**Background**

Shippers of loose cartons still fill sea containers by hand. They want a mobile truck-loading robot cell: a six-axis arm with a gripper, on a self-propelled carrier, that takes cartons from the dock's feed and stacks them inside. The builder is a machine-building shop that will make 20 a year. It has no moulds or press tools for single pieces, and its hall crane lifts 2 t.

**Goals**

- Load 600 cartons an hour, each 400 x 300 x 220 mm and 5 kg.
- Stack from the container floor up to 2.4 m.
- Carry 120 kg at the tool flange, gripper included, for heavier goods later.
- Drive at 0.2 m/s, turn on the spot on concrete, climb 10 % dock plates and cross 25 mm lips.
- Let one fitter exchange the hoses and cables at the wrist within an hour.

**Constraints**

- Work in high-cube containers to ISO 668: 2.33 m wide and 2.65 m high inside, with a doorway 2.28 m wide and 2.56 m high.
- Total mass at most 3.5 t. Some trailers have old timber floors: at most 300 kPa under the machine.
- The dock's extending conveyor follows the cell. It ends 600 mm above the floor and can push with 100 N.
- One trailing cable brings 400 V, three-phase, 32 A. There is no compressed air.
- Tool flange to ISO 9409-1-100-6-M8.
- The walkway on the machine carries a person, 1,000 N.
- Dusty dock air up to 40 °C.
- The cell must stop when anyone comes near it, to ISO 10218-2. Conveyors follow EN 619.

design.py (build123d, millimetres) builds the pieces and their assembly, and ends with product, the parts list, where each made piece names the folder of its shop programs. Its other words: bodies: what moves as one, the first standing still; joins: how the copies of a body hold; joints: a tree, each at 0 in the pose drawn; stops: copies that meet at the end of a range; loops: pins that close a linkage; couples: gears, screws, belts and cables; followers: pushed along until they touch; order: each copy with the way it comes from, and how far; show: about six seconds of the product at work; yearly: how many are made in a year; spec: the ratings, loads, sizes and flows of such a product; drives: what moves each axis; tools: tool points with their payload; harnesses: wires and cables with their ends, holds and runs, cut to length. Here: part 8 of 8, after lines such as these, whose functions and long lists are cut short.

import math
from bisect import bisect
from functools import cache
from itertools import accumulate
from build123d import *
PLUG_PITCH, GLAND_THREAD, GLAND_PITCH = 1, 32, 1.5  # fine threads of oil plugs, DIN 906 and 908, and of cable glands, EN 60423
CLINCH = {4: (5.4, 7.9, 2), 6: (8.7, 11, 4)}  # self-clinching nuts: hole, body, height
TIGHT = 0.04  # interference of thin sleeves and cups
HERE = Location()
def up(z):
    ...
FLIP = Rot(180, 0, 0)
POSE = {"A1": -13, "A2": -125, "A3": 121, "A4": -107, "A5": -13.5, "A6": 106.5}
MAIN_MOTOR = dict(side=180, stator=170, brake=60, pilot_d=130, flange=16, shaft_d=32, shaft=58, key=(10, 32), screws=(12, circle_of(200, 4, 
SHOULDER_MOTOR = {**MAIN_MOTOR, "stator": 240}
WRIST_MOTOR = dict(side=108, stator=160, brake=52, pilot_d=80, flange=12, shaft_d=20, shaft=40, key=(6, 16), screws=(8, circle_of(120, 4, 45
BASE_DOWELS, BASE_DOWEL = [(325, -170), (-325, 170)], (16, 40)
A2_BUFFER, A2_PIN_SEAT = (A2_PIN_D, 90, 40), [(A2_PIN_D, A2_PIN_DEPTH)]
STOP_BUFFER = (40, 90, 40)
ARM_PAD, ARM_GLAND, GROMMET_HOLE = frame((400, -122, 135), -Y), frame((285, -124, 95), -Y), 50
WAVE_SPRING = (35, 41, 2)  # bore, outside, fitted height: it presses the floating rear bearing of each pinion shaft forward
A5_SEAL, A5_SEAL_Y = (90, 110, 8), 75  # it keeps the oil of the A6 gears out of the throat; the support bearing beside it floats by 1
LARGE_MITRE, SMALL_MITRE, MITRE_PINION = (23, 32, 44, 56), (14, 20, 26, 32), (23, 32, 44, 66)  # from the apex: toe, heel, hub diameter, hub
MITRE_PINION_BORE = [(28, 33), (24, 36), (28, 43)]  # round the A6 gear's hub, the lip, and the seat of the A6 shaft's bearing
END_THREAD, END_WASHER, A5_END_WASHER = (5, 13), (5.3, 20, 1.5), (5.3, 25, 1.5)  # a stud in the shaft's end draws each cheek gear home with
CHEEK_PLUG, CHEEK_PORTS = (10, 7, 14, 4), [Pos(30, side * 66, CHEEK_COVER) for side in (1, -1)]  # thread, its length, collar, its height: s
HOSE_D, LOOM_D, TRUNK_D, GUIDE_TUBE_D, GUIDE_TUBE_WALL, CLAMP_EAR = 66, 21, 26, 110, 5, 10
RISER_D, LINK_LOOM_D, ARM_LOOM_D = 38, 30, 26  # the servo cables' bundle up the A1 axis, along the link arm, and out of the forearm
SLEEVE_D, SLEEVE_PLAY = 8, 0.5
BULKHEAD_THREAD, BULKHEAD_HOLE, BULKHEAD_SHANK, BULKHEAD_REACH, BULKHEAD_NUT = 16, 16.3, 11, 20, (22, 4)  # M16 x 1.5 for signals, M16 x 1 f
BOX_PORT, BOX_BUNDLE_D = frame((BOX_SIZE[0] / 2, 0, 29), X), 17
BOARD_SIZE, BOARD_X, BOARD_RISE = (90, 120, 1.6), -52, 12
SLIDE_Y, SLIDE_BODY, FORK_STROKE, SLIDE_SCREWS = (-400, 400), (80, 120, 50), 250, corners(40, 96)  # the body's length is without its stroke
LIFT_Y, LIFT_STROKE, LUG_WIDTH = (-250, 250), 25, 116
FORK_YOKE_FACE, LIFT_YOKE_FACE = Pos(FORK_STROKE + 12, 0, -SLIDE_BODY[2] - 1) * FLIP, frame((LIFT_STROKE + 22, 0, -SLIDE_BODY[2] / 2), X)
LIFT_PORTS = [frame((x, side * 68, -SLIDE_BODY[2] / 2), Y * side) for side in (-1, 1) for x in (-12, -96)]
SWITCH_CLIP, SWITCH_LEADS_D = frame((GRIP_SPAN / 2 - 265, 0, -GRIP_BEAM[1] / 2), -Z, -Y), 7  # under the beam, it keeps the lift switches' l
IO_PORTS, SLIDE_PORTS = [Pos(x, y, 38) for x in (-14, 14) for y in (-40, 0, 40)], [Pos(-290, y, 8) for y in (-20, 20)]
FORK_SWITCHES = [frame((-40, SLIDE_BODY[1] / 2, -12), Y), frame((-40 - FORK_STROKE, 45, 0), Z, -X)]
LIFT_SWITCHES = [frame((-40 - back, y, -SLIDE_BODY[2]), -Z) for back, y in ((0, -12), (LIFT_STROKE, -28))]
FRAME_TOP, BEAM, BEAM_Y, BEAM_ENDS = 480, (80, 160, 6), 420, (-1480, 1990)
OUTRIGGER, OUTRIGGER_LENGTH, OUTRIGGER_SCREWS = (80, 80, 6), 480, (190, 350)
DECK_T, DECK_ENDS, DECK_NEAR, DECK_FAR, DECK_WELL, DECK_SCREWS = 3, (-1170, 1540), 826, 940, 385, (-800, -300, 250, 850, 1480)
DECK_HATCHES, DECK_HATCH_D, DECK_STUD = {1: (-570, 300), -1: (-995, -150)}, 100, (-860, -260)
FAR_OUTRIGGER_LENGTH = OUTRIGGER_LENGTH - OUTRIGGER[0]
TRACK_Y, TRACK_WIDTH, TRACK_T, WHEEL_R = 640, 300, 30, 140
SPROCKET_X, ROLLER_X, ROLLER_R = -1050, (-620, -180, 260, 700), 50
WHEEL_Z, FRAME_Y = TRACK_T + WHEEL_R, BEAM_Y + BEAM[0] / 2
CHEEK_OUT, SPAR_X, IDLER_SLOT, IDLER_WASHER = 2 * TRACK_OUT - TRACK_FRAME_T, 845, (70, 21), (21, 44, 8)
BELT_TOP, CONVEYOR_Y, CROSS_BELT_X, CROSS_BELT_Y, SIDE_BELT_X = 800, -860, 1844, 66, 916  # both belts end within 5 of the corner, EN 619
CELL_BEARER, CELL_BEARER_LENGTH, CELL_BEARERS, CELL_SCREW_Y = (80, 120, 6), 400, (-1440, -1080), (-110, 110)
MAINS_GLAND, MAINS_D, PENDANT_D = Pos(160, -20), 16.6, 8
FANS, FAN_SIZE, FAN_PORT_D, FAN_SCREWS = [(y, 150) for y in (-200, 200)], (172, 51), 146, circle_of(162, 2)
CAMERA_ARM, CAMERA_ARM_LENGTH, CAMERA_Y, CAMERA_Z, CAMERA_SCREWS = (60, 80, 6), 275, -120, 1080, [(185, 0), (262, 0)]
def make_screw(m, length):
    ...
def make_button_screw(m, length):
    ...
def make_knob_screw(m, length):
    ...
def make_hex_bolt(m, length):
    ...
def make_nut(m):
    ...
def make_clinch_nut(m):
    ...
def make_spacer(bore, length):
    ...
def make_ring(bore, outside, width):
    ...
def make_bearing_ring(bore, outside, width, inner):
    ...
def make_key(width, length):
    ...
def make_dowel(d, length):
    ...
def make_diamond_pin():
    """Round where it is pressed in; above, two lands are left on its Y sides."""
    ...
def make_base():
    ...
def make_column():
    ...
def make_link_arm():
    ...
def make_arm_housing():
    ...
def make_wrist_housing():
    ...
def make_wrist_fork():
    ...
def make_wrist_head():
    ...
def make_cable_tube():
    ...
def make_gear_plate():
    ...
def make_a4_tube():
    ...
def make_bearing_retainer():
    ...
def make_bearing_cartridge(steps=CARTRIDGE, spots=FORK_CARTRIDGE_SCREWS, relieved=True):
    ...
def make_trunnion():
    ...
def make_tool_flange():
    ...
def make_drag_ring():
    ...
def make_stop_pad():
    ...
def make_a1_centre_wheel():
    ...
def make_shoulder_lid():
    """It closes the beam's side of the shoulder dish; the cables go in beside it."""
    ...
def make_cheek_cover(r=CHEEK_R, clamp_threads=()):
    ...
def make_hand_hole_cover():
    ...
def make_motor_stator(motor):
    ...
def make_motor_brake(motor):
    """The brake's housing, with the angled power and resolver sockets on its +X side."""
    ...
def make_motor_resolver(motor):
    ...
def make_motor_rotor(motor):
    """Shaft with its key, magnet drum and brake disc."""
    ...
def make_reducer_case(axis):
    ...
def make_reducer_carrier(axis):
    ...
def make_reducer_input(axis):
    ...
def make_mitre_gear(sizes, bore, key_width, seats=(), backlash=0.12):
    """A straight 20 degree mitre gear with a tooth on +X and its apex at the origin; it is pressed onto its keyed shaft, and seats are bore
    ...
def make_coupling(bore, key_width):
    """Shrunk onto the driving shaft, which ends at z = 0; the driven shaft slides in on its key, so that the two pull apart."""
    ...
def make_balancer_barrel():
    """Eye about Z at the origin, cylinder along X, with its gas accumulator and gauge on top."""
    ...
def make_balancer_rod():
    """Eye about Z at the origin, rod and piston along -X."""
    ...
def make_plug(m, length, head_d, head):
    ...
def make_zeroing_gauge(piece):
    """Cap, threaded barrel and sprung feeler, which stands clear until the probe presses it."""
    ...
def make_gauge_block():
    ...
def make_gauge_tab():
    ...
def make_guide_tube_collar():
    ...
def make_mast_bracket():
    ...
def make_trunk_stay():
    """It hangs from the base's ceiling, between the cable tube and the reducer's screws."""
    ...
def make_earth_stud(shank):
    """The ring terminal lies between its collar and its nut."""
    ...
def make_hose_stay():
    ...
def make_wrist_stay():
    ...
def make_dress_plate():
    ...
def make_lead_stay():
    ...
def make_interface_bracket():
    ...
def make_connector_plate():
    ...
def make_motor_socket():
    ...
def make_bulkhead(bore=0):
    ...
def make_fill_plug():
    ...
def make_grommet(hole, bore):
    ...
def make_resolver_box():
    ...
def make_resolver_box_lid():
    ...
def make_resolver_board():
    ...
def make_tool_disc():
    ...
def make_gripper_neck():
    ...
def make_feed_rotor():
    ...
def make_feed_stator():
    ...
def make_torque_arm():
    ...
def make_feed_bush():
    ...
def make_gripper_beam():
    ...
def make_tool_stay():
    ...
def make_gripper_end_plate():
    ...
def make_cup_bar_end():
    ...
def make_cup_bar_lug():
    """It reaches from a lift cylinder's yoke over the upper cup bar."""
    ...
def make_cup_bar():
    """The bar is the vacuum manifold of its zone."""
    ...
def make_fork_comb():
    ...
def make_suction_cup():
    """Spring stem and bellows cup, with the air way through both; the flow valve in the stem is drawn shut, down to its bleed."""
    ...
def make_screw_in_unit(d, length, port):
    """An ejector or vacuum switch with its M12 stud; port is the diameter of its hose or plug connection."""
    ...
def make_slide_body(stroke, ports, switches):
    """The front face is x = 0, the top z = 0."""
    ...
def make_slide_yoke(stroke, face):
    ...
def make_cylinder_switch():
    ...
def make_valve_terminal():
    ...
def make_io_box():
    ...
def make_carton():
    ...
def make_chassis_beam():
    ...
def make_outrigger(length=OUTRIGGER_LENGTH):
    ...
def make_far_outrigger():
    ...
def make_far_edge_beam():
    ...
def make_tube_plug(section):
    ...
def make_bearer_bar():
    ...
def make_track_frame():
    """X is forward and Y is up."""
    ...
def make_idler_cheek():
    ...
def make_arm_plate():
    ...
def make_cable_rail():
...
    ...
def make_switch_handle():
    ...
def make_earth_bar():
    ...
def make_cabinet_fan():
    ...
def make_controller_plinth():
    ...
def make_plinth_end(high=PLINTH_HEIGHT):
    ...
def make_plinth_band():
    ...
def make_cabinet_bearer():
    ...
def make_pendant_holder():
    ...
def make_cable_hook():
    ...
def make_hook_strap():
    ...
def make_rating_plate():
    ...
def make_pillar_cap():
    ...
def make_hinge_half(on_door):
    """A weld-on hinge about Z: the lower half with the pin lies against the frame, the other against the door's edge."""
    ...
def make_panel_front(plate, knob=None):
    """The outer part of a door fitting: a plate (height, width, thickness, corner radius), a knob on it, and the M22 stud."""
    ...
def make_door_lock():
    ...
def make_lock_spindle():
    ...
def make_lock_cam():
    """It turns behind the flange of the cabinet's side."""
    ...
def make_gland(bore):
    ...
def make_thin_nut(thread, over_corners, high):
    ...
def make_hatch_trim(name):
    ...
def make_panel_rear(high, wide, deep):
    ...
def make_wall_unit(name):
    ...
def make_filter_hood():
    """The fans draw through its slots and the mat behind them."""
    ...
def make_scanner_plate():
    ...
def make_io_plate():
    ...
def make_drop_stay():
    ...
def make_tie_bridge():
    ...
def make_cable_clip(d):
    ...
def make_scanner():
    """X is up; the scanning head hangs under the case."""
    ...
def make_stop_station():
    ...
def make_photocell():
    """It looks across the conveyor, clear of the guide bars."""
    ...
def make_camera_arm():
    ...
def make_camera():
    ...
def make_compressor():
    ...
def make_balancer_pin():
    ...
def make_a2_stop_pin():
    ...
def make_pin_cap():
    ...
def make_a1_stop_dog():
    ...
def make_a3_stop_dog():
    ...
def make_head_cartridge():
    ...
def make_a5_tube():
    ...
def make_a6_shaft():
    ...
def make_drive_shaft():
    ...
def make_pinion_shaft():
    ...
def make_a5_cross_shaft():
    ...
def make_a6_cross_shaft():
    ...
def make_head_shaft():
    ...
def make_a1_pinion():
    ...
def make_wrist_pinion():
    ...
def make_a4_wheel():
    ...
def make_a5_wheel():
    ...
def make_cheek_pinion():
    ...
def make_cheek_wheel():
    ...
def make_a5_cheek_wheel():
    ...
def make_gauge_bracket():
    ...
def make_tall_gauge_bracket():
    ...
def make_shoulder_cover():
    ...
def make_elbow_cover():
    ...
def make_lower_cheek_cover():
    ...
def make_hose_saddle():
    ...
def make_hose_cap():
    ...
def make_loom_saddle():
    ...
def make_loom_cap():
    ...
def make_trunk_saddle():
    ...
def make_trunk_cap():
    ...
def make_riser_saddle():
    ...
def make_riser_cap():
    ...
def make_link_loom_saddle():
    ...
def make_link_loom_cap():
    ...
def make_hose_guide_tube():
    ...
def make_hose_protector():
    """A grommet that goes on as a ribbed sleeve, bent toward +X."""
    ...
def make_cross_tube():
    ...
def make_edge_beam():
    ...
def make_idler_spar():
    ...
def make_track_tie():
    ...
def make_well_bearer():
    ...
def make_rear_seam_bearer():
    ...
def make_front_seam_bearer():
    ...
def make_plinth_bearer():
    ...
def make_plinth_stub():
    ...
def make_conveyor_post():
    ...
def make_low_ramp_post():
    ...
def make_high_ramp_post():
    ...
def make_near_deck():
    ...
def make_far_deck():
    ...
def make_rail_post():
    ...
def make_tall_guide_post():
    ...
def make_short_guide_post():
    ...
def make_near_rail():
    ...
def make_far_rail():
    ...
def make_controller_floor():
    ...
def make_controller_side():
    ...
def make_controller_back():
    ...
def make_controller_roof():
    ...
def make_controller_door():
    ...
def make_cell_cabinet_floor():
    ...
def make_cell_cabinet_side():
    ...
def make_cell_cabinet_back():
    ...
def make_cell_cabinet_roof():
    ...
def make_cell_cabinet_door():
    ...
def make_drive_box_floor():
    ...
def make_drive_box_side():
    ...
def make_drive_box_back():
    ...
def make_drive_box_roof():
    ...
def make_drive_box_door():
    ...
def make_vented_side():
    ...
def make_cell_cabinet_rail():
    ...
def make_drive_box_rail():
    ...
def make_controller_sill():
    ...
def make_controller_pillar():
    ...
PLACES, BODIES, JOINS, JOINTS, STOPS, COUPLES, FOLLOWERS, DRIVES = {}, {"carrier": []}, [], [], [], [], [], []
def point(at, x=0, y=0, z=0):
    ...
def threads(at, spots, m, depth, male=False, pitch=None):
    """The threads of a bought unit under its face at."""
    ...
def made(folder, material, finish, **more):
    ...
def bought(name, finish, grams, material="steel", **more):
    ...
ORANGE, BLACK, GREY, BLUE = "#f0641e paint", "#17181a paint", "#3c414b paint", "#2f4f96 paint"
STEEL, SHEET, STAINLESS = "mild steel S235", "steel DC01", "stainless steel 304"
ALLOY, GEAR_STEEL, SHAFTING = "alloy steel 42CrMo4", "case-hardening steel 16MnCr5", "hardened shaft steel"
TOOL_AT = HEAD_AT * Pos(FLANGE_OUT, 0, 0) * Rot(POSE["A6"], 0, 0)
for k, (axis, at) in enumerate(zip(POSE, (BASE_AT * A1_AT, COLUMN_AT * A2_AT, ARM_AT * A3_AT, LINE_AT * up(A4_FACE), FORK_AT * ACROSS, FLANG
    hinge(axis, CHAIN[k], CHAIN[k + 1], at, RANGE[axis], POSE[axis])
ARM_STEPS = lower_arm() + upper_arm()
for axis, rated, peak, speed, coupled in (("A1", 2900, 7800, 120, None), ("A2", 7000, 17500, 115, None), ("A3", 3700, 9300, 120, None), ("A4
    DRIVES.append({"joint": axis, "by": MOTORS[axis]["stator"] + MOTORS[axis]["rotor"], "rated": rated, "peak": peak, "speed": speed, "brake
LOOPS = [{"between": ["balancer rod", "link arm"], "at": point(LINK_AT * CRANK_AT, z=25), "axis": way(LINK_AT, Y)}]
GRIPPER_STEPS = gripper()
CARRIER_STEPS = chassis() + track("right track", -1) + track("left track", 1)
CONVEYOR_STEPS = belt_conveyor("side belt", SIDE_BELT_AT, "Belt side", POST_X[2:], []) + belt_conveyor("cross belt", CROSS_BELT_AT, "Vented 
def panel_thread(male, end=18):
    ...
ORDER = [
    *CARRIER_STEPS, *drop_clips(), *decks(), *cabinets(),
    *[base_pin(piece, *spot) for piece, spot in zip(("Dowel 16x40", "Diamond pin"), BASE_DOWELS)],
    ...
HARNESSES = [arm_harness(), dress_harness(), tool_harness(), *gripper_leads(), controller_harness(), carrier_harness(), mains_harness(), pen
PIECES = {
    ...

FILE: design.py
    "Cell cabinet trim": bought("rubber edge trim, 350 long", "black rubber", 20, "rubber"),
    "Cell cabinet grommet": bought("slit grommet 24 / 8", "black rubber", 8, "rubber"),
    "Drive box grommet": bought("open grommet 70 / 62", "black rubber", 20, "rubber"),
    "Lock nut": bought("panel nut M22", "zinc steel", 20, threads=panel_thread(False, 10)),
    "Main switch handle": bought("lockable door-coupling handle for a main switch, with its shaft and door interlock", "#d9b23a plastic", 70, "PA6", threads=panel_thread(True)),
    "Main switch": bought("main switch, three poles, 400 V 40 A, base mounting, with terminal shrouds and door coupling", "grey plastic", 330, "PA6"),
    "Earth bar": bought("PE terminal bar, six ways 16 mm2", "brass", 170, "brass"),
    "Touch panel": bought("touch display 5.7 inch, centre mounting", "#c4c7cc plastic", 300, "PC", threads=panel_thread(True)),
    "Panel computer": bought("panel computer module 24 V 7 W", "grey plastic", 250, "PC", threads=panel_thread(False)),
    "Stop button": bought("emergency stop button 22 mm", "red plastic", 40, "PA6", threads=panel_thread(True)),
    "Stop contacts": bought("contact block, two NC, 24 V 2 A", "black plastic", 30, "PA6", threads=panel_thread(False)),
    "Arm control": bought("six-axis servo drive rack with control computer, brake outputs, safe torque off and safe axis and space limits, 400 V 13 kVA", BLACK, 70000),
    "Switchgear": bought("starter block 400 V 32 A: circuit breakers and two safety contactors with 24 V coils", "grey plastic", 5000, "PA6"),
    "Safety PLC": bought("safety PLC with fieldbus switch, 24 V 15 A supply and a fuse at each port: 2 A, drives 3 A, diverter 6 A", "grey plastic", 4500, "PC"),
    "Vision computer": bought("fanless vision computer 24 V 35 W with PoE Gigabit Ethernet and fieldbus", GREY, 1200, "aluminium"),
    "Drive unit": bought("four-axis drive 400 V 7.5 kW with brake outputs and safe torque off", GREY, 19000, "aluminium"),
    "Filter hood": bought("air inlet hood 440 x 680 with filter mat G3", GREY, 5000, "aluminium"),
    "Cabinet fan": bought("axial fan 172 x 51 with guard, 24 V 18 W, 350 m3/h", "black plastic", 800, "aluminium", threads=threads(FLIP, FAN_SCREWS, 4, 12)),
    "Camera": bought("stereo camera, PoE Gigabit Ethernet, 8 W", "aluminium", 700, "aluminium"),
    "Safety scanner": bought("safety laser scanner 24 V 7 W, 275 degrees, 5.5 m, two outputs, M12", "#d9b23a paint", 1150, "aluminium"),
    "Stop station": bought("emergency stop button in its box, two NC, 24 V 2 A, M12", "red plastic", 220, "PC"),
    "Photocell": bought("diffuse photocell with background suppression, 24 V PNP, M12, on its bracket", "black plastic", 260),
    "Front IO box": bought("safety fieldbus IO box 24 V 3 W, six M12 ports, two-channel inputs", "black plastic", 300, "PBT-GF30"),
    "Compressor": bought("upright oil-free compressor with receiver, pressure switch and lockable shut-off and exhaust valve, 400 V 750 W, 6 bar", BLACK, 19000),
    "Clinch nut M4": bought("self-clinching nut M4", "zinc steel", 0.7, threads=threads(up(CLINCH[4][2]), [(0, 0)], 4, CLINCH[4][2] + 0.9)),
    "Clinch nut M6": bought("self-clinching nut M6", "zinc steel", 2.3, threads=threads(up(CLINCH[6][2]), [(0, 0)], 6, CLINCH[6][2] + 0.9)),
    "Head cartridge": made("head_cartridge", "aluminium 7075-T6", "aluminium"),
    "Drag ring": made("drag_ring", STEEL, "blackened steel"),
    "A1 stop dog": made("a1_stop_dog", STEEL, "blackened steel"),
    "A3 stop dog": made("a3_stop_dog", STEEL, "blackened steel"),
    "A2 stop pin": made("a2_stop_pin", ALLOY, "blackened steel"),
    "A5 cheek wheel": made("a5_cheek_wheel", GEAR_STEEL, "steel"),
    "A5 end washer": bought("wide washer 5.3 x 25 x 1.5", "zinc steel", 5.5),
    "Stop pad": bought("polyurethane buffer pad 30 x 18 x 5, 95 Shore A", "black rubber", 3, "rubber"),
    "A2 buffer": bought("polyurethane buffer ring 60 x 90 x 40, 90 Shore A", "black rubber", 170, "rubber"),
    "Button screw M5x12": {"bought": "ISO7380 M5x12"},
    "Knob screw M6x20": bought("star knob screw DIN 6336, 32, M6 x 20", "black plastic", 16, threads=threads(HERE, [(0, 0)], 6, 20, True)),
    "Hex bolt M8x60": {"bought": "ISO4017 M8x60"},
    "Hex bolt M16x100": {"bought": "ISO4017 M16x100"},
    "Key 5x12": bought("parallel key DIN 6885 A 5 x 5 x 12", "steel", 2),
    "Key 5x22": bought("parallel key DIN 6885 A 5 x 5 x 22", "steel", 4),
    "Key 6x16": bought("parallel key DIN 6885 A 6 x 6 x 16", "steel", 4),
    "Nut M8": {"bought": "ISO4032 M8"},
    "Nut M16": {"bought": "ISO4032 M16"},
    "Screw M3x12": {"bought": "ISO4762 M3x12"},
    "Screw M3x20": {"bought": "ISO4762 M3x20"},
    "Screw M4x8": {"bought": "ISO4762 M4x8"},
    "Screw M4x12": {"bought": "ISO4762 M4x12"},
    "Screw M4x16": {"bought": "ISO4762 M4x16"},
    "Screw M5x12": {"bought": "ISO4762 M5x12"},
    "Screw M5x16": {"bought": "ISO4762 M5x16"},
    "Screw M5x20": {"bought": "ISO4762 M5x20"},
    "Screw M5x25": {"bought": "ISO4762 M5x25"},
    "Screw M6x10": {"bought": "ISO4762 M6x10"},
    "Screw M6x12": {"bought": "ISO4762 M6x12"},
    "Screw M6x16": {"bought": "ISO4762 M6x16"},
    "Screw M6x20": {"bought": "ISO4762 M6x20"},
    "Screw M6x25": {"bought": "ISO4762 M6x25"},
    "Screw M6x30": {"bought": "ISO4762 M6x30"},
    "Screw M6x35": {"bought": "ISO4762 M6x35"},
    "Screw M6x45": {"bought": "ISO4762 M6x45"},
    "Screw M6x50": {"bought": "ISO4762 M6x50"},
    "Screw M6x60": {"bought": "ISO4762 M6x60"},
    "Screw M6x65": {"bought": "ISO4762 M6x65"},
    "Screw M8x16": {"bought": "ISO4762 M8x16"},
    "Screw M8x20": {"bought": "ISO4762 M8x20"},
    "Screw M8x25": {"bought": "ISO4762 M8x25"},
    "Screw M8x30": {"bought": "ISO4762 M8x30"},
    "Screw M8x35": {"bought": "ISO4762 M8x35"},
    "Screw M8x60": {"bought": "ISO4762 M8x60"},
    "Screw M10x35": {"bought": "ISO4762 M10x35"},
    "Screw M10x60": {"bought": "ISO4762 M10x60"},
    "Screw M10x65": {"bought": "ISO4762 M10x65"},
    "Screw M12x25": {"bought": "ISO4762 M12x25"},
    "Screw M12x30": {"bought": "ISO4762 M12x30"},
    "Screw M12x35": {"bought": "ISO4762 M12x35"},
    "Screw M12x45": {"bought": "ISO4762 M12x45"},
    "Screw M12x60": {"bought": "ISO4762 M12x60"},
    "Screw M12x65": {"bought": "ISO4762 M12x65"},
    "Screw M12x70": {"bought": "ISO4762 M12x70"},
    "Screw M16x65": {"bought": "ISO4762 M16x65"},
    "Screw M16x70": {"bought": "ISO4762 M16x70"},
    "Screw M16x100": {"bought": "ISO4762 M16x100"},
    "Screw M20x50": {"bought": "ISO4762 M20x50"},
    "Screw M20x60": {"bought": "ISO4762 M20x60"},
    "Screw M20x65": {"bought": "ISO4762 M20x65"},
    "Spacer 15x2": bought("spacer sleeve 15 x 19 x 2", "steel", 2),
    "Spacer 15x4": bought("spacer sleeve 15 x 19 x 4", "steel", 3),
    "Spacer 15x7": bought("spacer sleeve 15 x 19 x 7", "steel", 7),
    "Spacer 15x8": bought("spacer sleeve 15 x 19 x 8", "steel", 8),
    "Spacer 15x26": bought("spacer sleeve 15 x 19 x 26", "steel", 27),
    "Spacer 20x8": bought("spacer sleeve 20 x 25 x 8", "steel", 11),
    "Spacer 20x25": bought("spacer sleeve 20 x 25 x 25", "steel", 33),
    "Spacer 20x33": bought("spacer sleeve 20 x 25 x 33", "steel", 44),
    "Spacer 30x2": bought("spacer sleeve 30 x 34 x 2", "steel", 3),
}


def copies_of(piece, shape):
    return [place * shape for place in PLACES[piece]]


if __name__ == "__main__":
    assembly = Compound(children=[
        *copies_of("Base", make_base()),  # Base
        *copies_of("Column", make_column()),  # Column
        *copies_of("Link arm", make_link_arm()),  # Link arm
        *copies_of("Arm housing", make_arm_housing()),  # Arm housing
        *copies_of("Wrist housing", make_wrist_housing()),  # Wrist housing
        *copies_of("Wrist fork", make_wrist_fork()),  # Wrist fork
        *copies_of("Wrist head", make_wrist_head()),  # Wrist head
        *copies_of("Cable tube", make_cable_tube()),  # Cable tube
        *copies_of("Gear plate", make_gear_plate()),  # Gear plate
        *copies_of("Balancer pin", make_balancer_pin()),  # Balancer pin
        *copies_of("Pin cap", make_pin_cap()),  # Pin cap
        *copies_of("A4 tube", make_a4_tube()),  # A4 tube
        *copies_of("A5 tube", make_a5_tube()),  # A5 tube
        *copies_of("A6 shaft", make_a6_shaft()),  # A6 shaft
        *copies_of("Drive shaft", make_drive_shaft()),  # Drive shaft
        *copies_of("Pinion shaft", make_pinion_shaft()),  # Pinion shaft
        *copies_of("A5 cross shaft", make_a5_cross_shaft()),  # A5 cross shaft
        *copies_of("A6 cross shaft", make_a6_cross_shaft()),  # A6 cross shaft
        *copies_of("Head shaft", make_head_shaft()),  # Head shaft
        *copies_of("Bearing cartridge", make_bearing_cartridge()),  # Bearing cartridge
        *copies_of("Bearing retainer", make_bearing_retainer()),  # Bearing retainer
        *copies_of("Trunnion", make_trunnion()),  # Trunnion
        *copies_of("Tool flange", make_tool_flange()),  # Tool flange
        *copies_of("A1 centre wheel", make_a1_centre_wheel()),  # A1 centre wheel
        *copies_of("A1 pinion", make_a1_pinion()),  # A1 pinion
        *copies_of("Wrist pinion", make_wrist_pinion()),  # Wrist pinion
        *copies_of("A4 wheel", make_a4_wheel()),  # A4 wheel
        *copies_of("A5 wheel", make_a5_wheel()),  # A5 wheel
        *copies_of("Cheek pinion", make_cheek_pinion()),  # Cheek pinion
        *copies_of("Cheek wheel", make_cheek_wheel()),  # Cheek wheel
        *copies_of("A5 cheek wheel", make_a5_cheek_wheel()),  # A5 cheek wheel
        *copies_of("Shoulder cover", make_shoulder_cover()),  # Shoulder cover
        *copies_of("Elbow cover", make_elbow_cover()),  # Elbow cover
        *copies_of("Shoulder lid", make_shoulder_lid()),  # Shoulder lid
        *copies_of("Cheek cover", make_cheek_cover()),  # Cheek cover
        *copies_of("Lower cheek cover", make_lower_cheek_cover()),  # Lower cheek cover
        *copies_of("Hand hole cover", make_hand_hole_cover()),  # Hand hole cover
        *copies_of("Main motor stator", make_motor_stator(MAIN_MOTOR)),  # Main motor stator
        *copies_of("Main motor rotor", make_motor_rotor(MAIN_MOTOR)),  # Main motor rotor
        *copies_of("Main motor brake", make_motor_brake(MAIN_MOTOR)),  # Main motor brake
        *copies_of("Main motor resolver", make_motor_resolver(MAIN_MOTOR)),  # Main motor resolver
        *copies_of("Shoulder motor stator", make_motor_stator(SHOULDER_MOTOR)),  # Shoulder motor stator
        *copies_of("Shoulder motor rotor", make_motor_rotor(SHOULDER_MOTOR)),  # Shoulder motor rotor
        *copies_of("Shoulder motor brake", make_motor_brake(SHOULDER_MOTOR)),  # Shoulder motor brake
        *copies_of("Shoulder motor resolver", make_motor_resolver(SHOULDER_MOTOR)),  # Shoulder motor resolver
        *copies_of("Wrist motor stator", make_motor_stator(WRIST_MOTOR)),  # Wrist motor stator
        *copies_of("Wrist motor rotor", make_motor_rotor(WRIST_MOTOR)),  # Wrist motor rotor
        *copies_of("Wrist motor brake", make_motor_brake(WRIST_MOTOR)),  # Wrist motor brake
        *copies_of("Wrist motor resolver", make_motor_resolver(WRIST_MOTOR)),  # Wrist motor resolver
        *copies_of("A1 reducer case", make_reducer_case("A1")),  # A1 reducer case
        *copies_of("A1 reducer carrier", make_reducer_carrier("A1")),  # A1 reducer carrier
        *copies_of("A1 reducer input", make_reducer_input("A1")),  # A1 reducer input
        *copies_of("A2 reducer case", make_reducer_case("A2")),  # A2 reducer case
        *copies_of("A2 reducer carrier", make_reducer_carrier("A2")),  # A2 reducer carrier
        *copies_of("A2 reducer input", make_reducer_input("A2")),  # A2 reducer input
        *copies_of("A3 reducer case", make_reducer_case("A3")),  # A3 reducer case
        *copies_of("A3 reducer carrier", make_reducer_carrier("A3")),  # A3 reducer carrier
        *copies_of("A3 reducer input", make_reducer_input("A3")),  # A3 reducer input
        *copies_of("A4 reducer case", make_reducer_case("A4")),  # A4 reducer case
        *copies_of("A4 reducer carrier", make_reducer_carrier("A4")),  # A4 reducer carrier
        *copies_of("A4 reducer input", make_reducer_input("A4")),  # A4 reducer input
        *copies_of("A5 reducer case", make_reducer_case("A5")),  # A5 reducer case
        *copies_of("A5 reducer carrier", make_reducer_carrier("A5")),  # A5 reducer carrier
        *copies_of("A5 reducer input", make_reducer_input("A5")),  # A5 reducer input
        *copies_of("A6 reducer case", make_reducer_case("A6")),  # A6 reducer case
        *copies_of("A6 reducer carrier", make_reducer_carrier("A6")),  # A6 reducer carrier
        *copies_of("A6 reducer input", make_reducer_input("A6")),  # A6 reducer input
        *copies_of("Bearing 6002 inner", make_bearing_ring(15, 32, 9, True)),  # Bearing 6002 inner
        *copies_of("Bearing 6002 outer", make_bearing_ring(15, 32, 9, False)),  # Bearing 6002 outer
        *copies_of("Bearing 6004 inner", make_bearing_ring(20, 42, 12, True)),  # Bearing 6004 inner
        *copies_of("Bearing 6004 outer", make_bearing_ring(20, 42, 12, False)),  # Bearing 6004 outer
        *copies_of("Bearing 6010 inner", make_bearing_ring(50, 80, 16, True)),  # Bearing 6010 inner
        *copies_of("Bearing 6010 outer", make_bearing_ring(50, 80, 16, False)),  # Bearing 6010 outer
        *copies_of("Bearing 6902 inner", make_bearing_ring(15, 28, 7, True)),  # Bearing 6902 inner
        *copies_of("Bearing 6902 outer", make_bearing_ring(15, 28, 7, False)),  # Bearing 6902 outer
        *copies_of("Bearing 6906 inner", make_bearing_ring(30, 47, 9, True)),  # Bearing 6906 inner
        *copies_of("Bearing 6906 outer", make_bearing_ring(30, 47, 9, False)),  # Bearing 6906 outer
        *copies_of("Bearing 61918 inner", make_bearing_ring(90, 125, 18, True)),  # Bearing 61918 inner
        *copies_of("Bearing 61918 outer", make_bearing_ring(90, 125, 18, False)),  # Bearing 61918 outer
        *copies_of("Needle bearing", make_ring(30.05, 37 + TIGHT, 12)),  # Needle bearing
        *copies_of("Wave washer", make_ring(*WAVE_SPRING)),  # Wave washer
        *copies_of("A1 shaft seal", make_ring(110, 140, 12)),  # A1 shaft seal
        *copies_of("A5 shaft seal", make_ring(*A5_SEAL)),  # A5 shaft seal
        *copies_of("Drive shaft seal", make_ring(18, 32, 7)),  # Drive shaft seal
        *copies_of("Large mitre pinion", make_mitre_gear(MITRE_PINION, 30, 6, MITRE_PINION_BORE)),  # Large mitre pinion
        *copies_of("Large mitre wheel", make_mitre_gear(LARGE_MITRE, 15, 5)),  # Large mitre wheel
        *copies_of("Small mitre gear", make_mitre_gear(SMALL_MITRE, 15, 5)),  # Small mitre gear
        *copies_of("Shaft coupling", make_coupling(20, 6)),  # Shaft coupling
        *copies_of("Pinion coupling", make_coupling(18, 6)),  # Pinion coupling
        *copies_of("A6 coupling", make_coupling(15, 5)),  # A6 coupling
        *copies_of("Balancer barrel", make_balancer_barrel()),  # Balancer barrel
        *copies_of("Stop buffer", make_ring(*STOP_BUFFER)),  # Stop buffer
        *copies_of("Balancer rod", make_balancer_rod()),  # Balancer rod
        *copies_of("Oil plug", make_plug(16, 14, 26, 7)),  # Oil plug
        *copies_of("Zeroing gauge", make_zeroing_gauge("Zeroing gauge")),  # Zeroing gauge
        *copies_of("Long zeroing gauge", make_zeroing_gauge("Long zeroing gauge")),  # Long zeroing gauge
        *copies_of("Gauge block", make_gauge_block()),  # Gauge block
        *copies_of("Gauge bracket", make_gauge_bracket()),  # Gauge bracket
        *copies_of("Tall gauge bracket", make_tall_gauge_bracket()),  # Tall gauge bracket
        *copies_of("Gauge tab", make_gauge_tab()),  # Gauge tab
        *copies_of("Hose saddle", make_hose_saddle()),  # Hose saddle
        *copies_of("Hose cap", make_hose_cap()),  # Hose cap
        *copies_of("Loom saddle", make_loom_saddle()),  # Loom saddle
        *copies_of("Loom cap", make_loom_cap()),  # Loom cap
        *copies_of("Trunk saddle", make_trunk_saddle()),  # Trunk saddle
        *copies_of("Trunk cap", make_trunk_cap()),  # Trunk cap
        *copies_of("Riser saddle", make_riser_saddle()),  # Riser saddle
        *copies_of("Riser cap", make_riser_cap()),  # Riser cap
        *copies_of("Link loom saddle", make_link_loom_saddle()),  # Link loom saddle
        *copies_of("Link loom cap", make_link_loom_cap()),  # Link loom cap
        *copies_of("Clamp sleeve 10", make_ring(6.2, SLEEVE_D + TIGHT, 10)),  # Clamp sleeve 10
        *copies_of("Clamp sleeve 38", make_ring(6.2, SLEEVE_D + TIGHT, 38)),  # Clamp sleeve 38
        *copies_of("Clamp sleeve 52", make_ring(6.2, SLEEVE_D + TIGHT, 52)),  # Clamp sleeve 52
        *copies_of("Guide tube collar", make_guide_tube_collar()),  # Guide tube collar
        *copies_of("Mast bracket", make_mast_bracket()),  # Mast bracket
        *copies_of("Trunk stay", make_trunk_stay()),  # Trunk stay

        *copies_of("Hose stay", make_hose_stay()),  # Hose stay
        *copies_of("Wrist stay", make_wrist_stay()),  # Wrist stay
        *copies_of("Lead stay", make_lead_stay()),  # Lead stay
        *copies_of("Dress plate", make_dress_plate()),  # Dress plate
        *copies_of("Interface bracket", make_interface_bracket()),  # Interface bracket
        *copies_of("Hose guide tube", make_hose_guide_tube()),  # Hose guide tube
        *copies_of("Connector plate", make_connector_plate()),  # Connector plate
        *copies_of("Resolver box", make_resolver_box()),  # Resolver box
        *copies_of("Resolver box lid", make_resolver_box_lid()),  # Resolver box lid
        *copies_of("Resolver board", make_resolver_board()),  # Resolver board
        *copies_of("Board spacer", make_ring(3.2, 6, BOARD_RISE)),  # Board spacer
        *copies_of("Box gland", make_gland(BOX_BUNDLE_D)),  # Box gland
        *copies_of("Motor socket", make_motor_socket()),  # Motor socket
        *copies_of("Signal bulkhead", make_bulkhead()),  # Signal bulkhead
        *copies_of("Signal bulkhead nut", make_thin_nut(BULKHEAD_THREAD, *BULKHEAD_NUT)),  # Signal bulkhead nut
        *copies_of("Air bulkhead", make_bulkhead(6)),  # Air bulkhead
        *copies_of("Air bulkhead nut", make_thin_nut(BULKHEAD_THREAD, *BULKHEAD_NUT)),  # Air bulkhead nut
        *copies_of("Earth stud", make_earth_stud(16)),  # Earth stud
        *copies_of("Grommet", make_grommet(GROMMET_HOLE, LINK_LOOM_D)),  # Grommet
        *copies_of("Hand hole grommet", make_grommet(GROMMET_HOLE, ARM_LOOM_D)),  # Hand hole grommet
        *copies_of("Hose grommet", make_grommet(GUIDE_TUBE_D - 2 * GUIDE_TUBE_WALL, HOSE_D)),  # Hose grommet
        *copies_of("Hose protector", make_hose_protector()),  # Hose protector
        *copies_of("Fill plug", make_fill_plug()),  # Fill plug
        *copies_of("Collar plug", make_plug(*CHEEK_PLUG)),  # Collar plug
        *copies_of("Tool disc", make_tool_disc()),  # Tool disc
        *copies_of("Torque arm", make_torque_arm()),  # Torque arm
        *copies_of("Feed-through rotor", make_feed_rotor()),  # Feed-through rotor
        *copies_of("Feed-through stator", make_feed_stator()),  # Feed-through stator
        *copies_of("Feed-through bush", make_feed_bush()),  # Feed-through bush
        *copies_of("Gripper neck", make_gripper_neck()),  # Gripper neck
        *copies_of("Gripper beam", make_gripper_beam()),  # Gripper beam
        *copies_of("Gripper end plate", make_gripper_end_plate()),  # Gripper end plate
        *copies_of("Tool stay", make_tool_stay()),  # Tool stay
        *copies_of("Cup bar", make_cup_bar()),  # Cup bar
        *copies_of("Cup bar end", make_cup_bar_end()),  # Cup bar end
        *copies_of("Cup bar lug", make_cup_bar_lug()),  # Cup bar lug
        *copies_of("Fork comb", make_fork_comb()),  # Fork comb
        *copies_of("Suction cup", make_suction_cup()),  # Suction cup
        *copies_of("Vacuum ejector", make_screw_in_unit(30, 60, 16)),  # Vacuum ejector
        *copies_of("Vacuum switch", make_screw_in_unit(24, 46, 15)),  # Vacuum switch
        *copies_of("Fork cylinder", make_slide_body(FORK_STROKE, SLIDE_PORTS, FORK_SWITCHES)),  # Fork cylinder
        *copies_of("Fork cylinder yoke", make_slide_yoke(FORK_STROKE, FORK_YOKE_FACE)),  # Fork cylinder yoke
        *copies_of("Lift cylinder", make_slide_body(LIFT_STROKE, LIFT_PORTS, LIFT_SWITCHES)),  # Lift cylinder
        *copies_of("Lift cylinder yoke", make_slide_yoke(LIFT_STROKE, LIFT_YOKE_FACE)),  # Lift cylinder yoke
        *copies_of("Cylinder switch", make_cylinder_switch()),  # Cylinder switch
        *copies_of("Valve terminal", make_valve_terminal()),  # Valve terminal
        *copies_of("Tool IO box", make_io_box()),  # Tool IO box
        *copies_of("Dowel 8x20", make_dowel(8, 20)),  # Dowel 8x20
        *copies_of("Dowel 8x40", make_dowel(8, 40)),  # Dowel 8x40
        *copies_of("Dowel 16x40", make_dowel(*BASE_DOWEL)),  # Dowel 16x40
        *copies_of("Diamond pin", make_diamond_pin()),  # Diamond pin
        *copies_of("Carton", make_carton()),  # Carton
        *copies_of("Chassis beam", make_chassis_beam()),  # Chassis beam
        *copies_of("Cross tube", make_cross_tube()),  # Cross tube
        *copies_of("Outrigger", make_outrigger()),  # Outrigger
        *copies_of("Far outrigger", make_far_outrigger()),  # Far outrigger
        *copies_of("Edge beam", make_edge_beam()),  # Edge beam
        *copies_of("Far edge beam", make_far_edge_beam()),  # Far edge beam
        *copies_of("Idler spar", make_idler_spar()),  # Idler spar
        *copies_of("Track tie", make_track_tie()),  # Track tie
        *copies_of("Well bearer", make_well_bearer()),  # Well bearer
        *copies_of("Rear seam bearer", make_rear_seam_bearer()),  # Rear seam bearer
        *copies_of("Front seam bearer", make_front_seam_bearer()),  # Front seam bearer
        *copies_of("Plinth bearer", make_plinth_bearer()),  # Plinth bearer
        *copies_of("Plinth stub", make_plinth_stub()),  # Plinth stub
        *copies_of("Conveyor post", make_conveyor_post()),  # Conveyor post
        *copies_of("Low ramp post", make_low_ramp_post()),  # Low ramp post
        *copies_of("High ramp post", make_high_ramp_post()),  # High ramp post
        *copies_of("Bearer bar", make_bearer_bar()),  # Bearer bar
        *copies_of("Track frame", make_track_frame()),  # Track frame
        *copies_of("Idler cheek", make_idler_cheek()),  # Idler cheek
        *copies_of("Arm plate", make_arm_plate()),  # Arm plate
        *copies_of("Cable rail", make_cable_rail()),  # Cable rail
        *copies_of("Tension lug", make_tension_lug()),  # Tension lug
        *copies_of("Scanner plate", make_scanner_plate()),  # Scanner plate
        *copies_of("IO plate", make_io_plate()),  # IO plate
        *copies_of("Drop stay", make_drop_stay()),  # Drop stay
        *copies_of("Tie bridge", make_tie_bridge()),  # Tie bridge
        *copies_of("Near deck", make_near_deck()),  # Near deck
        *copies_of("Far deck", make_far_deck()),  # Far deck
        *copies_of("Beam plug", make_tube_plug(BEAM)),  # Beam plug
        *copies_of("Bearer plug", make_tube_plug(CELL_BEARER)),  # Bearer plug
        *copies_of("Outrigger plug", make_tube_plug(OUTRIGGER)),  # Outrigger plug
        *copies_of("Deck grommet", make_grommet(DECK_HATCH_D, DECK_HATCH_D - 8)),  # Deck grommet
        *copies_of("Sprocket", make_sprocket()),  # Sprocket
        *copies_of("Sprocket spacer", make_sprocket_spacer()),  # Sprocket spacer
        *copies_of("Track", make_track()),  # Track
        *copies_of("Travel gearmotor", make_travel_gearmotor()),  # Travel gearmotor
        *copies_of("Travel output", make_travel_output()),  # Travel output
        *copies_of("Track idler axle", make_idler_axle()),  # Track idler axle
        *copies_of("Track idler", make_track_wheel([(90, -15), (2 * WHEEL_R, 15), (90, 85.9)])),  # Track idler
        *copies_of("Idler washer", make_ring(*IDLER_WASHER)),  # Idler washer
        *copies_of("End washer", make_ring(*END_WASHER)),  # End washer
        *copies_of("A5 end washer", make_ring(*A5_END_WASHER)),  # A5 end washer
        *copies_of("Track roller axle", make_stub_axle()),  # Track roller axle
        *copies_of("Track roller", make_track_wheel([(2 * ROLLER_R, -44), (54, 44), (2 * ROLLER_R, 85.9)])),  # Track roller
        *copies_of("Belt side", make_belt_side()),  # Belt side
        *copies_of("Vented belt side", make_vented_belt_side()),  # Vented belt side
        *copies_of("Belt bed", make_belt_bed()),  # Belt bed
        *copies_of("Tensioner", make_tensioner()),  # Tensioner
        *copies_of("Belt", make_belt()),  # Belt
        *copies_of("Drum motor axle", make_drum_axle(True)),  # Drum motor axle
        *copies_of("Drum motor shell", make_drum_shell()),  # Drum motor shell
        *copies_of("Tail drum axle", make_drum_axle(False)),  # Tail drum axle
        *copies_of("Tail drum shell", make_drum_shell()),  # Tail drum shell
        *copies_of("Corner frame", make_corner_frame()),  # Corner frame
        *copies_of("Corner front", make_corner_front()),  # Corner front
        *copies_of("Transfer plate", make_transfer_plate()),  # Transfer plate
        *copies_of("Diverter", make_diverter()),  # Diverter
        *copies_of("Diverter wheels", make_diverter_wheels()),  # Diverter wheels
        *copies_of("Ramp side", make_ramp_side()),  # Ramp side
        *copies_of("Skate axle", make_skate_axle()),  # Skate axle
        *copies_of("Skate roller", make_skate_roller()),  # Skate roller
        *copies_of("Rail post", make_rail_post()),  # Rail post
        *copies_of("Tall guide post", make_tall_guide_post()),  # Tall guide post
        *copies_of("Short guide post", make_short_guide_post()),  # Short guide post
        *copies_of("Near rail", make_near_rail()),  # Near rail
        *copies_of("Far rail", make_far_rail()),  # Far rail
        *copies_of("Guide bar", make_guide_bar()),  # Guide bar
        *copies_of("Front guide", make_front_guide()),  # Front guide
        *copies_of("Carton stop", make_carton_stop()),  # Carton stop
        *copies_of("Controller floor", make_controller_floor()),  # Controller floor
        *copies_of("Controller side", make_controller_side()),  # Controller side
        *copies_of("Controller back", make_controller_back()),  # Controller back
        *copies_of("Controller roof", make_controller_roof()),  # Controller roof
        *copies_of("Controller door", make_controller_door()),  # Controller door
        *copies_of("Cell cabinet floor", make_cell_cabinet_floor()),  # Cell cabinet floor
        *copies_of("Cell cabinet side", make_cell_cabinet_side()),  # Cell cabinet side
        *copies_of("Cell cabinet back", make_cell_cabinet_back()),  # Cell cabinet back
        *copies_of("Cell cabinet roof", make_cell_cabinet_roof()),  # Cell cabinet roof
        *copies_of("Cell cabinet door", make_cell_cabinet_door()),  # Cell cabinet door
        *copies_of("Cell cabinet rail", make_cell_cabinet_rail()),  # Cell cabinet rail
        *copies_of("Cell cabinet sill", make_cell_cabinet_sill()),  # Cell cabinet sill
        *copies_of("Switch bracket", make_switch_bracket()),  # Switch bracket
        *copies_of("Drive box floor", make_drive_box_floor()),  # Drive box floor
        *copies_of("Drive box side", make_drive_box_side()),  # Drive box side
        *copies_of("Drive box back", make_drive_box_back()),  # Drive box back
        *copies_of("Drive box roof", make_drive_box_roof()),  # Drive box roof
        *copies_of("Drive box door", make_drive_box_door()),  # Drive box door
        *copies_of("Drive box rail", make_drive_box_rail()),  # Drive box rail
        *copies_of("Vented side", make_vented_side()),  # Vented side
        *copies_of("Controller sill", make_controller_sill()),  # Controller sill
        *copies_of("Controller pillar", make_controller_pillar()),  # Controller pillar
        *copies_of("Connection panel", make_connection_panel()),  # Connection panel
        *copies_of("Controller plinth", make_controller_plinth()),  # Controller plinth
        *copies_of("Plinth end", make_plinth_end()),  # Plinth end
        *copies_of("Plinth band", make_plinth_band()),  # Plinth band
        *copies_of("Cabinet bearer", make_cabinet_bearer()),  # Cabinet bearer
        *copies_of("Pendant holder", make_pendant_holder()),  # Pendant holder
        *copies_of("Cable hook", make_cable_hook()),  # Cable hook
        *copies_of("Hook strap", make_hook_strap()),  # Hook strap
        *copies_of("Rating plate", make_rating_plate()),  # Rating plate
        *copies_of("Pillar cap", make_pillar_cap()),  # Pillar cap
        *copies_of("Camera arm", make_camera_arm()),  # Camera arm
        *copies_of("Camera arm plug", make_tube_plug(CAMERA_ARM)),  # Camera arm plug
        *copies_of("Frame hinge", make_hinge_half(False)),  # Frame hinge
        *copies_of("Door hinge", make_hinge_half(True)),  # Door hinge
        *copies_of("Door lock", make_door_lock()),  # Door lock
        *copies_of("Lock spindle", make_lock_spindle()),  # Lock spindle
        *copies_of("Lock cam", make_lock_cam()),  # Lock cam
        *copies_of("Earth weld stud", make_earth_stud(0)),  # Earth weld stud
        *copies_of("Mains gland", make_gland(MAINS_D)),  # Mains gland
        *copies_of("Gland nut", make_thin_nut(GLAND_THREAD, 46, 7)),  # Gland nut
        *copies_of("Mains clip", make_cable_clip(MAINS_D)),  # Mains clip
        *copies_of("Pendant clip", make_cable_clip(PENDANT_D)),  # Pendant clip
        *copies_of("Switch clip", make_cable_clip(SWITCH_LEADS_D)),  # Switch clip
        *copies_of("Controller trim", make_hatch_trim("Controller")),  # Controller trim
        *copies_of("Cell cabinet trim", make_hatch_trim("Cell cabinet")),  # Cell cabinet trim
        *copies_of("Cell cabinet grommet", make_grommet(24, 8)),  # Cell cabinet grommet
        *copies_of("Drive box grommet", make_grommet(70, 62)),  # Drive box grommet
        *copies_of("Lock nut", make_panel_rear(28, 28, 8)),  # Lock nut
        *copies_of("Main switch handle", make_switch_handle()),  # Main switch handle
        *copies_of("Main switch", make_main_switch()),  # Main switch
        *copies_of("Earth bar", make_earth_bar()),  # Earth bar
        *copies_of("Touch panel", make_panel_front((130, 165, 18, 6))),  # Touch panel
        *copies_of("Panel computer", make_panel_rear(98, 118, 40)),  # Panel computer
        *copies_of("Stop button", make_panel_front((28, 28, 14, 14), (32, 32, 12, 16))),  # Stop button
        *copies_of("Stop contacts", make_panel_rear(40, 32, 45)),  # Stop contacts
        *copies_of("Arm control", make_wall_unit("Arm control")),  # Arm control
        *copies_of("Switchgear", make_wall_unit("Switchgear")),  # Switchgear
        *copies_of("Safety PLC", make_wall_unit("Safety PLC")),  # Safety PLC
        *copies_of("Vision computer", make_wall_unit("Vision computer")),  # Vision computer
        *copies_of("Drive unit", make_wall_unit("Drive unit")),  # Drive unit
        *copies_of("Filter hood", make_filter_hood()),  # Filter hood
        *copies_of("Cabinet fan", make_cabinet_fan()),  # Cabinet fan
        *copies_of("Camera", make_camera()),  # Camera
        *copies_of("Safety scanner", make_scanner()),  # Safety scanner
        *copies_of("Stop station", make_stop_station()),  # Stop station
        *copies_of("Photocell", make_photocell()),  # Photocell
        *copies_of("Front IO box", make_io_box()),  # Front IO box
        *copies_of("Compressor", make_compressor()),  # Compressor
        *copies_of("Clinch nut M4", make_clinch_nut(4)),  # Clinch nut M4
        *copies_of("Clinch nut M6", make_clinch_nut(6)),  # Clinch nut M6
        *copies_of("Head cartridge", make_head_cartridge()),  # Head cartridge
        *copies_of("Drag ring", make_drag_ring()),  # Drag ring
        *copies_of("A1 stop dog", make_a1_stop_dog()),  # A1 stop dog
        *copies_of("A3 stop dog", make_a3_stop_dog()),  # A3 stop dog
        *copies_of("A2 stop pin", make_a2_stop_pin()),  # A2 stop pin
        *copies_of("Stop pad", make_stop_pad()),  # Stop pad
        *copies_of("A2 buffer", make_ring(*A2_BUFFER)),  # A2 buffer
        *copies_of("Button screw M5x12", make_button_screw(5, 12)),  # Button screw M5x12
        *copies_of("Knob screw M6x20", make_knob_screw(6, 20)),  # Knob screw M6x20
        *copies_of("Hex bolt M8x60", make_hex_bolt(8, 60)),  # Hex bolt M8x60
        *copies_of("Hex bolt M16x100", make_hex_bolt(16, 100)),  # Hex bolt M16x100
        *copies_of("Key 5x12", make_key(5, 12)),  # Key 5x12
        *copies_of("Key 5x22", make_key(5, 22)),  # Key 5x22
        *copies_of("Key 6x16", make_key(6, 16)),  # Key 6x16
        *copies_of("Nut M8", make_nut(8)),  # Nut M8
        *copies_of("Nut M16", make_nut(16)),  # Nut M16
        *copies_of("Screw M3x12", make_screw(3, 12)),  # Screw M3x12
        *copies_of("Screw M3x20", make_screw(3, 20)),  # Screw M3x20
        *copies_of("Screw M4x8", make_screw(4, 8)),  # Screw M4x8
        *copies_of("Screw M4x12", make_screw(4, 12)),  # Screw M4x12
        *copies_of("Screw M4x16", make_screw(4, 16)),  # Screw M4x16
        *copies_of("Screw M5x12", make_screw(5, 12)),  # Screw M5x12
        *copies_of("Screw M5x16", make_screw(5, 16)),  # Screw M5x16
        *copies_of("Screw M5x20", make_screw(5, 20)),  # Screw M5x20
        *copies_of("Screw M5x25", make_screw(5, 25)),  # Screw M5x25
        *copies_of("Screw M6x10", make_screw(6, 10)),  # Screw M6x10
        *copies_of("Screw M6x12", make_screw(6, 12)),  # Screw M6x12
        *copies_of("Screw M6x16", make_screw(6, 16)),  # Screw M6x16
        *copies_of("Screw M6x20", make_screw(6, 20)),  # Screw M6x20
        *copies_of("Screw M6x25", make_screw(6, 25)),  # Screw M6x25
        *copies_of("Screw M6x30", make_screw(6, 30)),  # Screw M6x30
        *copies_of("Screw M6x35", make_screw(6, 35)),  # Screw M6x35
        *copies_of("Screw M6x45", make_screw(6, 45)),  # Screw M6x45
        *copies_of("Screw M6x50", make_screw(6, 50)),  # Screw M6x50
        *copies_of("Screw M6x60", make_screw(6, 60)),  # Screw M6x60
        *copies_of("Screw M6x65", make_screw(6, 65)),  # Screw M6x65
        *copies_of("Screw M8x16", make_screw(8, 16)),  # Screw M8x16
        *copies_of("Screw M8x20", make_screw(8, 20)),  # Screw M8x20
        *copies_of("Screw M8x25", make_screw(8, 25)),  # Screw M8x25
        *copies_of("Screw M8x30", make_screw(8, 30)),  # Screw M8x30
        *copies_of("Screw M8x35", make_screw(8, 35)),  # Screw M8x35
        *copies_of("Screw M8x60", make_screw(8, 60)),  # Screw M8x60
        *copies_of("Screw M10x35", make_screw(10, 35)),  # Screw M10x35
        *copies_of("Screw M10x60", make_screw(10, 60)),  # Screw M10x60
        *copies_of("Screw M10x65", make_screw(10, 65)),  # Screw M10x65
        *copies_of("Screw M12x25", make_screw(12, 25)),  # Screw M12x25
        *copies_of("Screw M12x30", make_screw(12, 30)),  # Screw M12x30
        *copies_of("Screw M12x35", make_screw(12, 35)),  # Screw M12x35
        *copies_of("Screw M12x45", make_screw(12, 45)),  # Screw M12x45
        *copies_of("Screw M12x60", make_screw(12, 60)),  # Screw M12x60
        *copies_of("Screw M12x65", make_screw(12, 65)),  # Screw M12x65
        *copies_of("Screw M12x70", make_screw(12, 70)),  # Screw M12x70
        *copies_of("Screw M16x65", make_screw(16, 65)),  # Screw M16x65
        *copies_of("Screw M16x70", make_screw(16, 70)),  # Screw M16x70
        *copies_of("Screw M16x100", make_screw(16, 100)),  # Screw M16x100
        *copies_of("Screw M20x50", make_screw(20, 50)),  # Screw M20x50
        *copies_of("Screw M20x60", make_screw(20, 60)),  # Screw M20x60
        *copies_of("Screw M20x65", make_screw(20, 65)),  # Screw M20x65
        *copies_of("Spacer 15x2", make_spacer(15, 2)),  # Spacer 15x2
        *copies_of("Spacer 15x4", make_spacer(15, 4)),  # Spacer 15x4
        *copies_of("Spacer 15x7", make_spacer(15, 7)),  # Spacer 15x7
        *copies_of("Spacer 15x8", make_spacer(15, 8)),  # Spacer 15x8
        *copies_of("Spacer 15x26", make_spacer(15, 26)),  # Spacer 15x26
        *copies_of("Spacer 20x8", make_spacer(20, 8)),  # Spacer 20x8
        *copies_of("Spacer 20x25", make_spacer(20, 25)),  # Spacer 20x25
        *copies_of("Spacer 20x33", make_spacer(20, 33)),  # Spacer 20x33
        *copies_of("Spacer 30x2", make_spacer(30, 2)),  # Spacer 30x2
    ])

def move(seconds, angles=(), **more):
    return {"move": {**{axis: angle - POSE[axis] for axis, angle in zip(POSE, angles)}, **more}, "seconds": seconds}


OVER_BELT, ON_BELT, AT_STACK = (-9.5, -104, 141, -15.5, -38, 12.5), (-9.5, -90.7, 149.3, -11.1, -59.1, 5.8), (12.5, -45.5, 62.5, 37, -21, -35)

product = {
    "name": "Mobile truck-loading robot cell",
    "yearly": 20,
    "pieces": PIECES,
    "bodies": BODIES, "joins": JOINS, "joints": JOINTS, "stops": STOPS, "couples": COUPLES, "followers": FOLLOWERS, "loops": LOOPS, "drives": DRIVES,
    "tools": [{"on": "Tool flange-1", "at": point(TOOL_AT), "payload_kg": 120}],
    # 400 V, 3 phases, 32 A: trailing cable, main switch, starter block; its two contactors feed the arm control (18 A) and the drive unit (12 A), a breaker the compressor (2 A).
    # PE goes from the trailing cable straight to the earth bar, and from there to the chassis, the cabinet, its door and the starter block.
    # 24 V, 15 A, from the safety PLC, fused at each port: 6 A diverter; 3 A travel brakes; 2 A contactor coils, touch panel, vision computer (PoE to the camera), rear scanner, front IO box,
    # and through X71, X73 and the rotary feed-through the tool's IO box, valves, vacuum and cylinder switches. The arm control feeds its two fans and the pendant.
    # Arm motors and brakes A1 to A6: arm control, X20 to X30, arm harness. Resolvers: J1 to J6 of the resolver board, which has 24 V and RS-485 from X21 through X31.
    # Travel motors with brakes and resolvers, and both drum motors: drive unit, carrier harness. Front scanner: front IO box.
    # Any stop button or scanner opens two channels: the safety PLC drops both contactors, the diverter and the valves, which vents forks and lift; the vacuum stays on.
    "harnesses": HARNESSES,
    "order": ORDER,
    "show": [
        # To the stack: the forks run in and the cups set the row down. Back to the belt: the cups lift the next row, and the forks run out under it
        move(1.2, AT_STACK), move(0.7, forks=-FORK_STROKE), move(0.3, **{"cup lift": -LIFT_STROKE}), move(1.4, OVER_BELT, **{"side belt": -700, "cross belt": -700}),
        move(0.6, ON_BELT), move(0.3, **{"cup lift": 0}), move(0.7, forks=0), move(0.6, OVER_BELT), move(1.3, POSE.values()),
    ],
    "spec": {"grams": 2900000, "volts": 400, "watts": 18000,  # The mass is an estimate: an arm of 1100 kg, the rest carrier, cabinets and conveyors
             "loads": [{"on": "Far deck-1", "newtons": 1000, "way": [0, 0, -1], "at": [SIDE_BELT_X, FRAME_Y + FAR_OUTRIGGER_LENGTH / 2, FRAME_TOP + DECK_T]}]},  # a person in the deck's widest bay
}
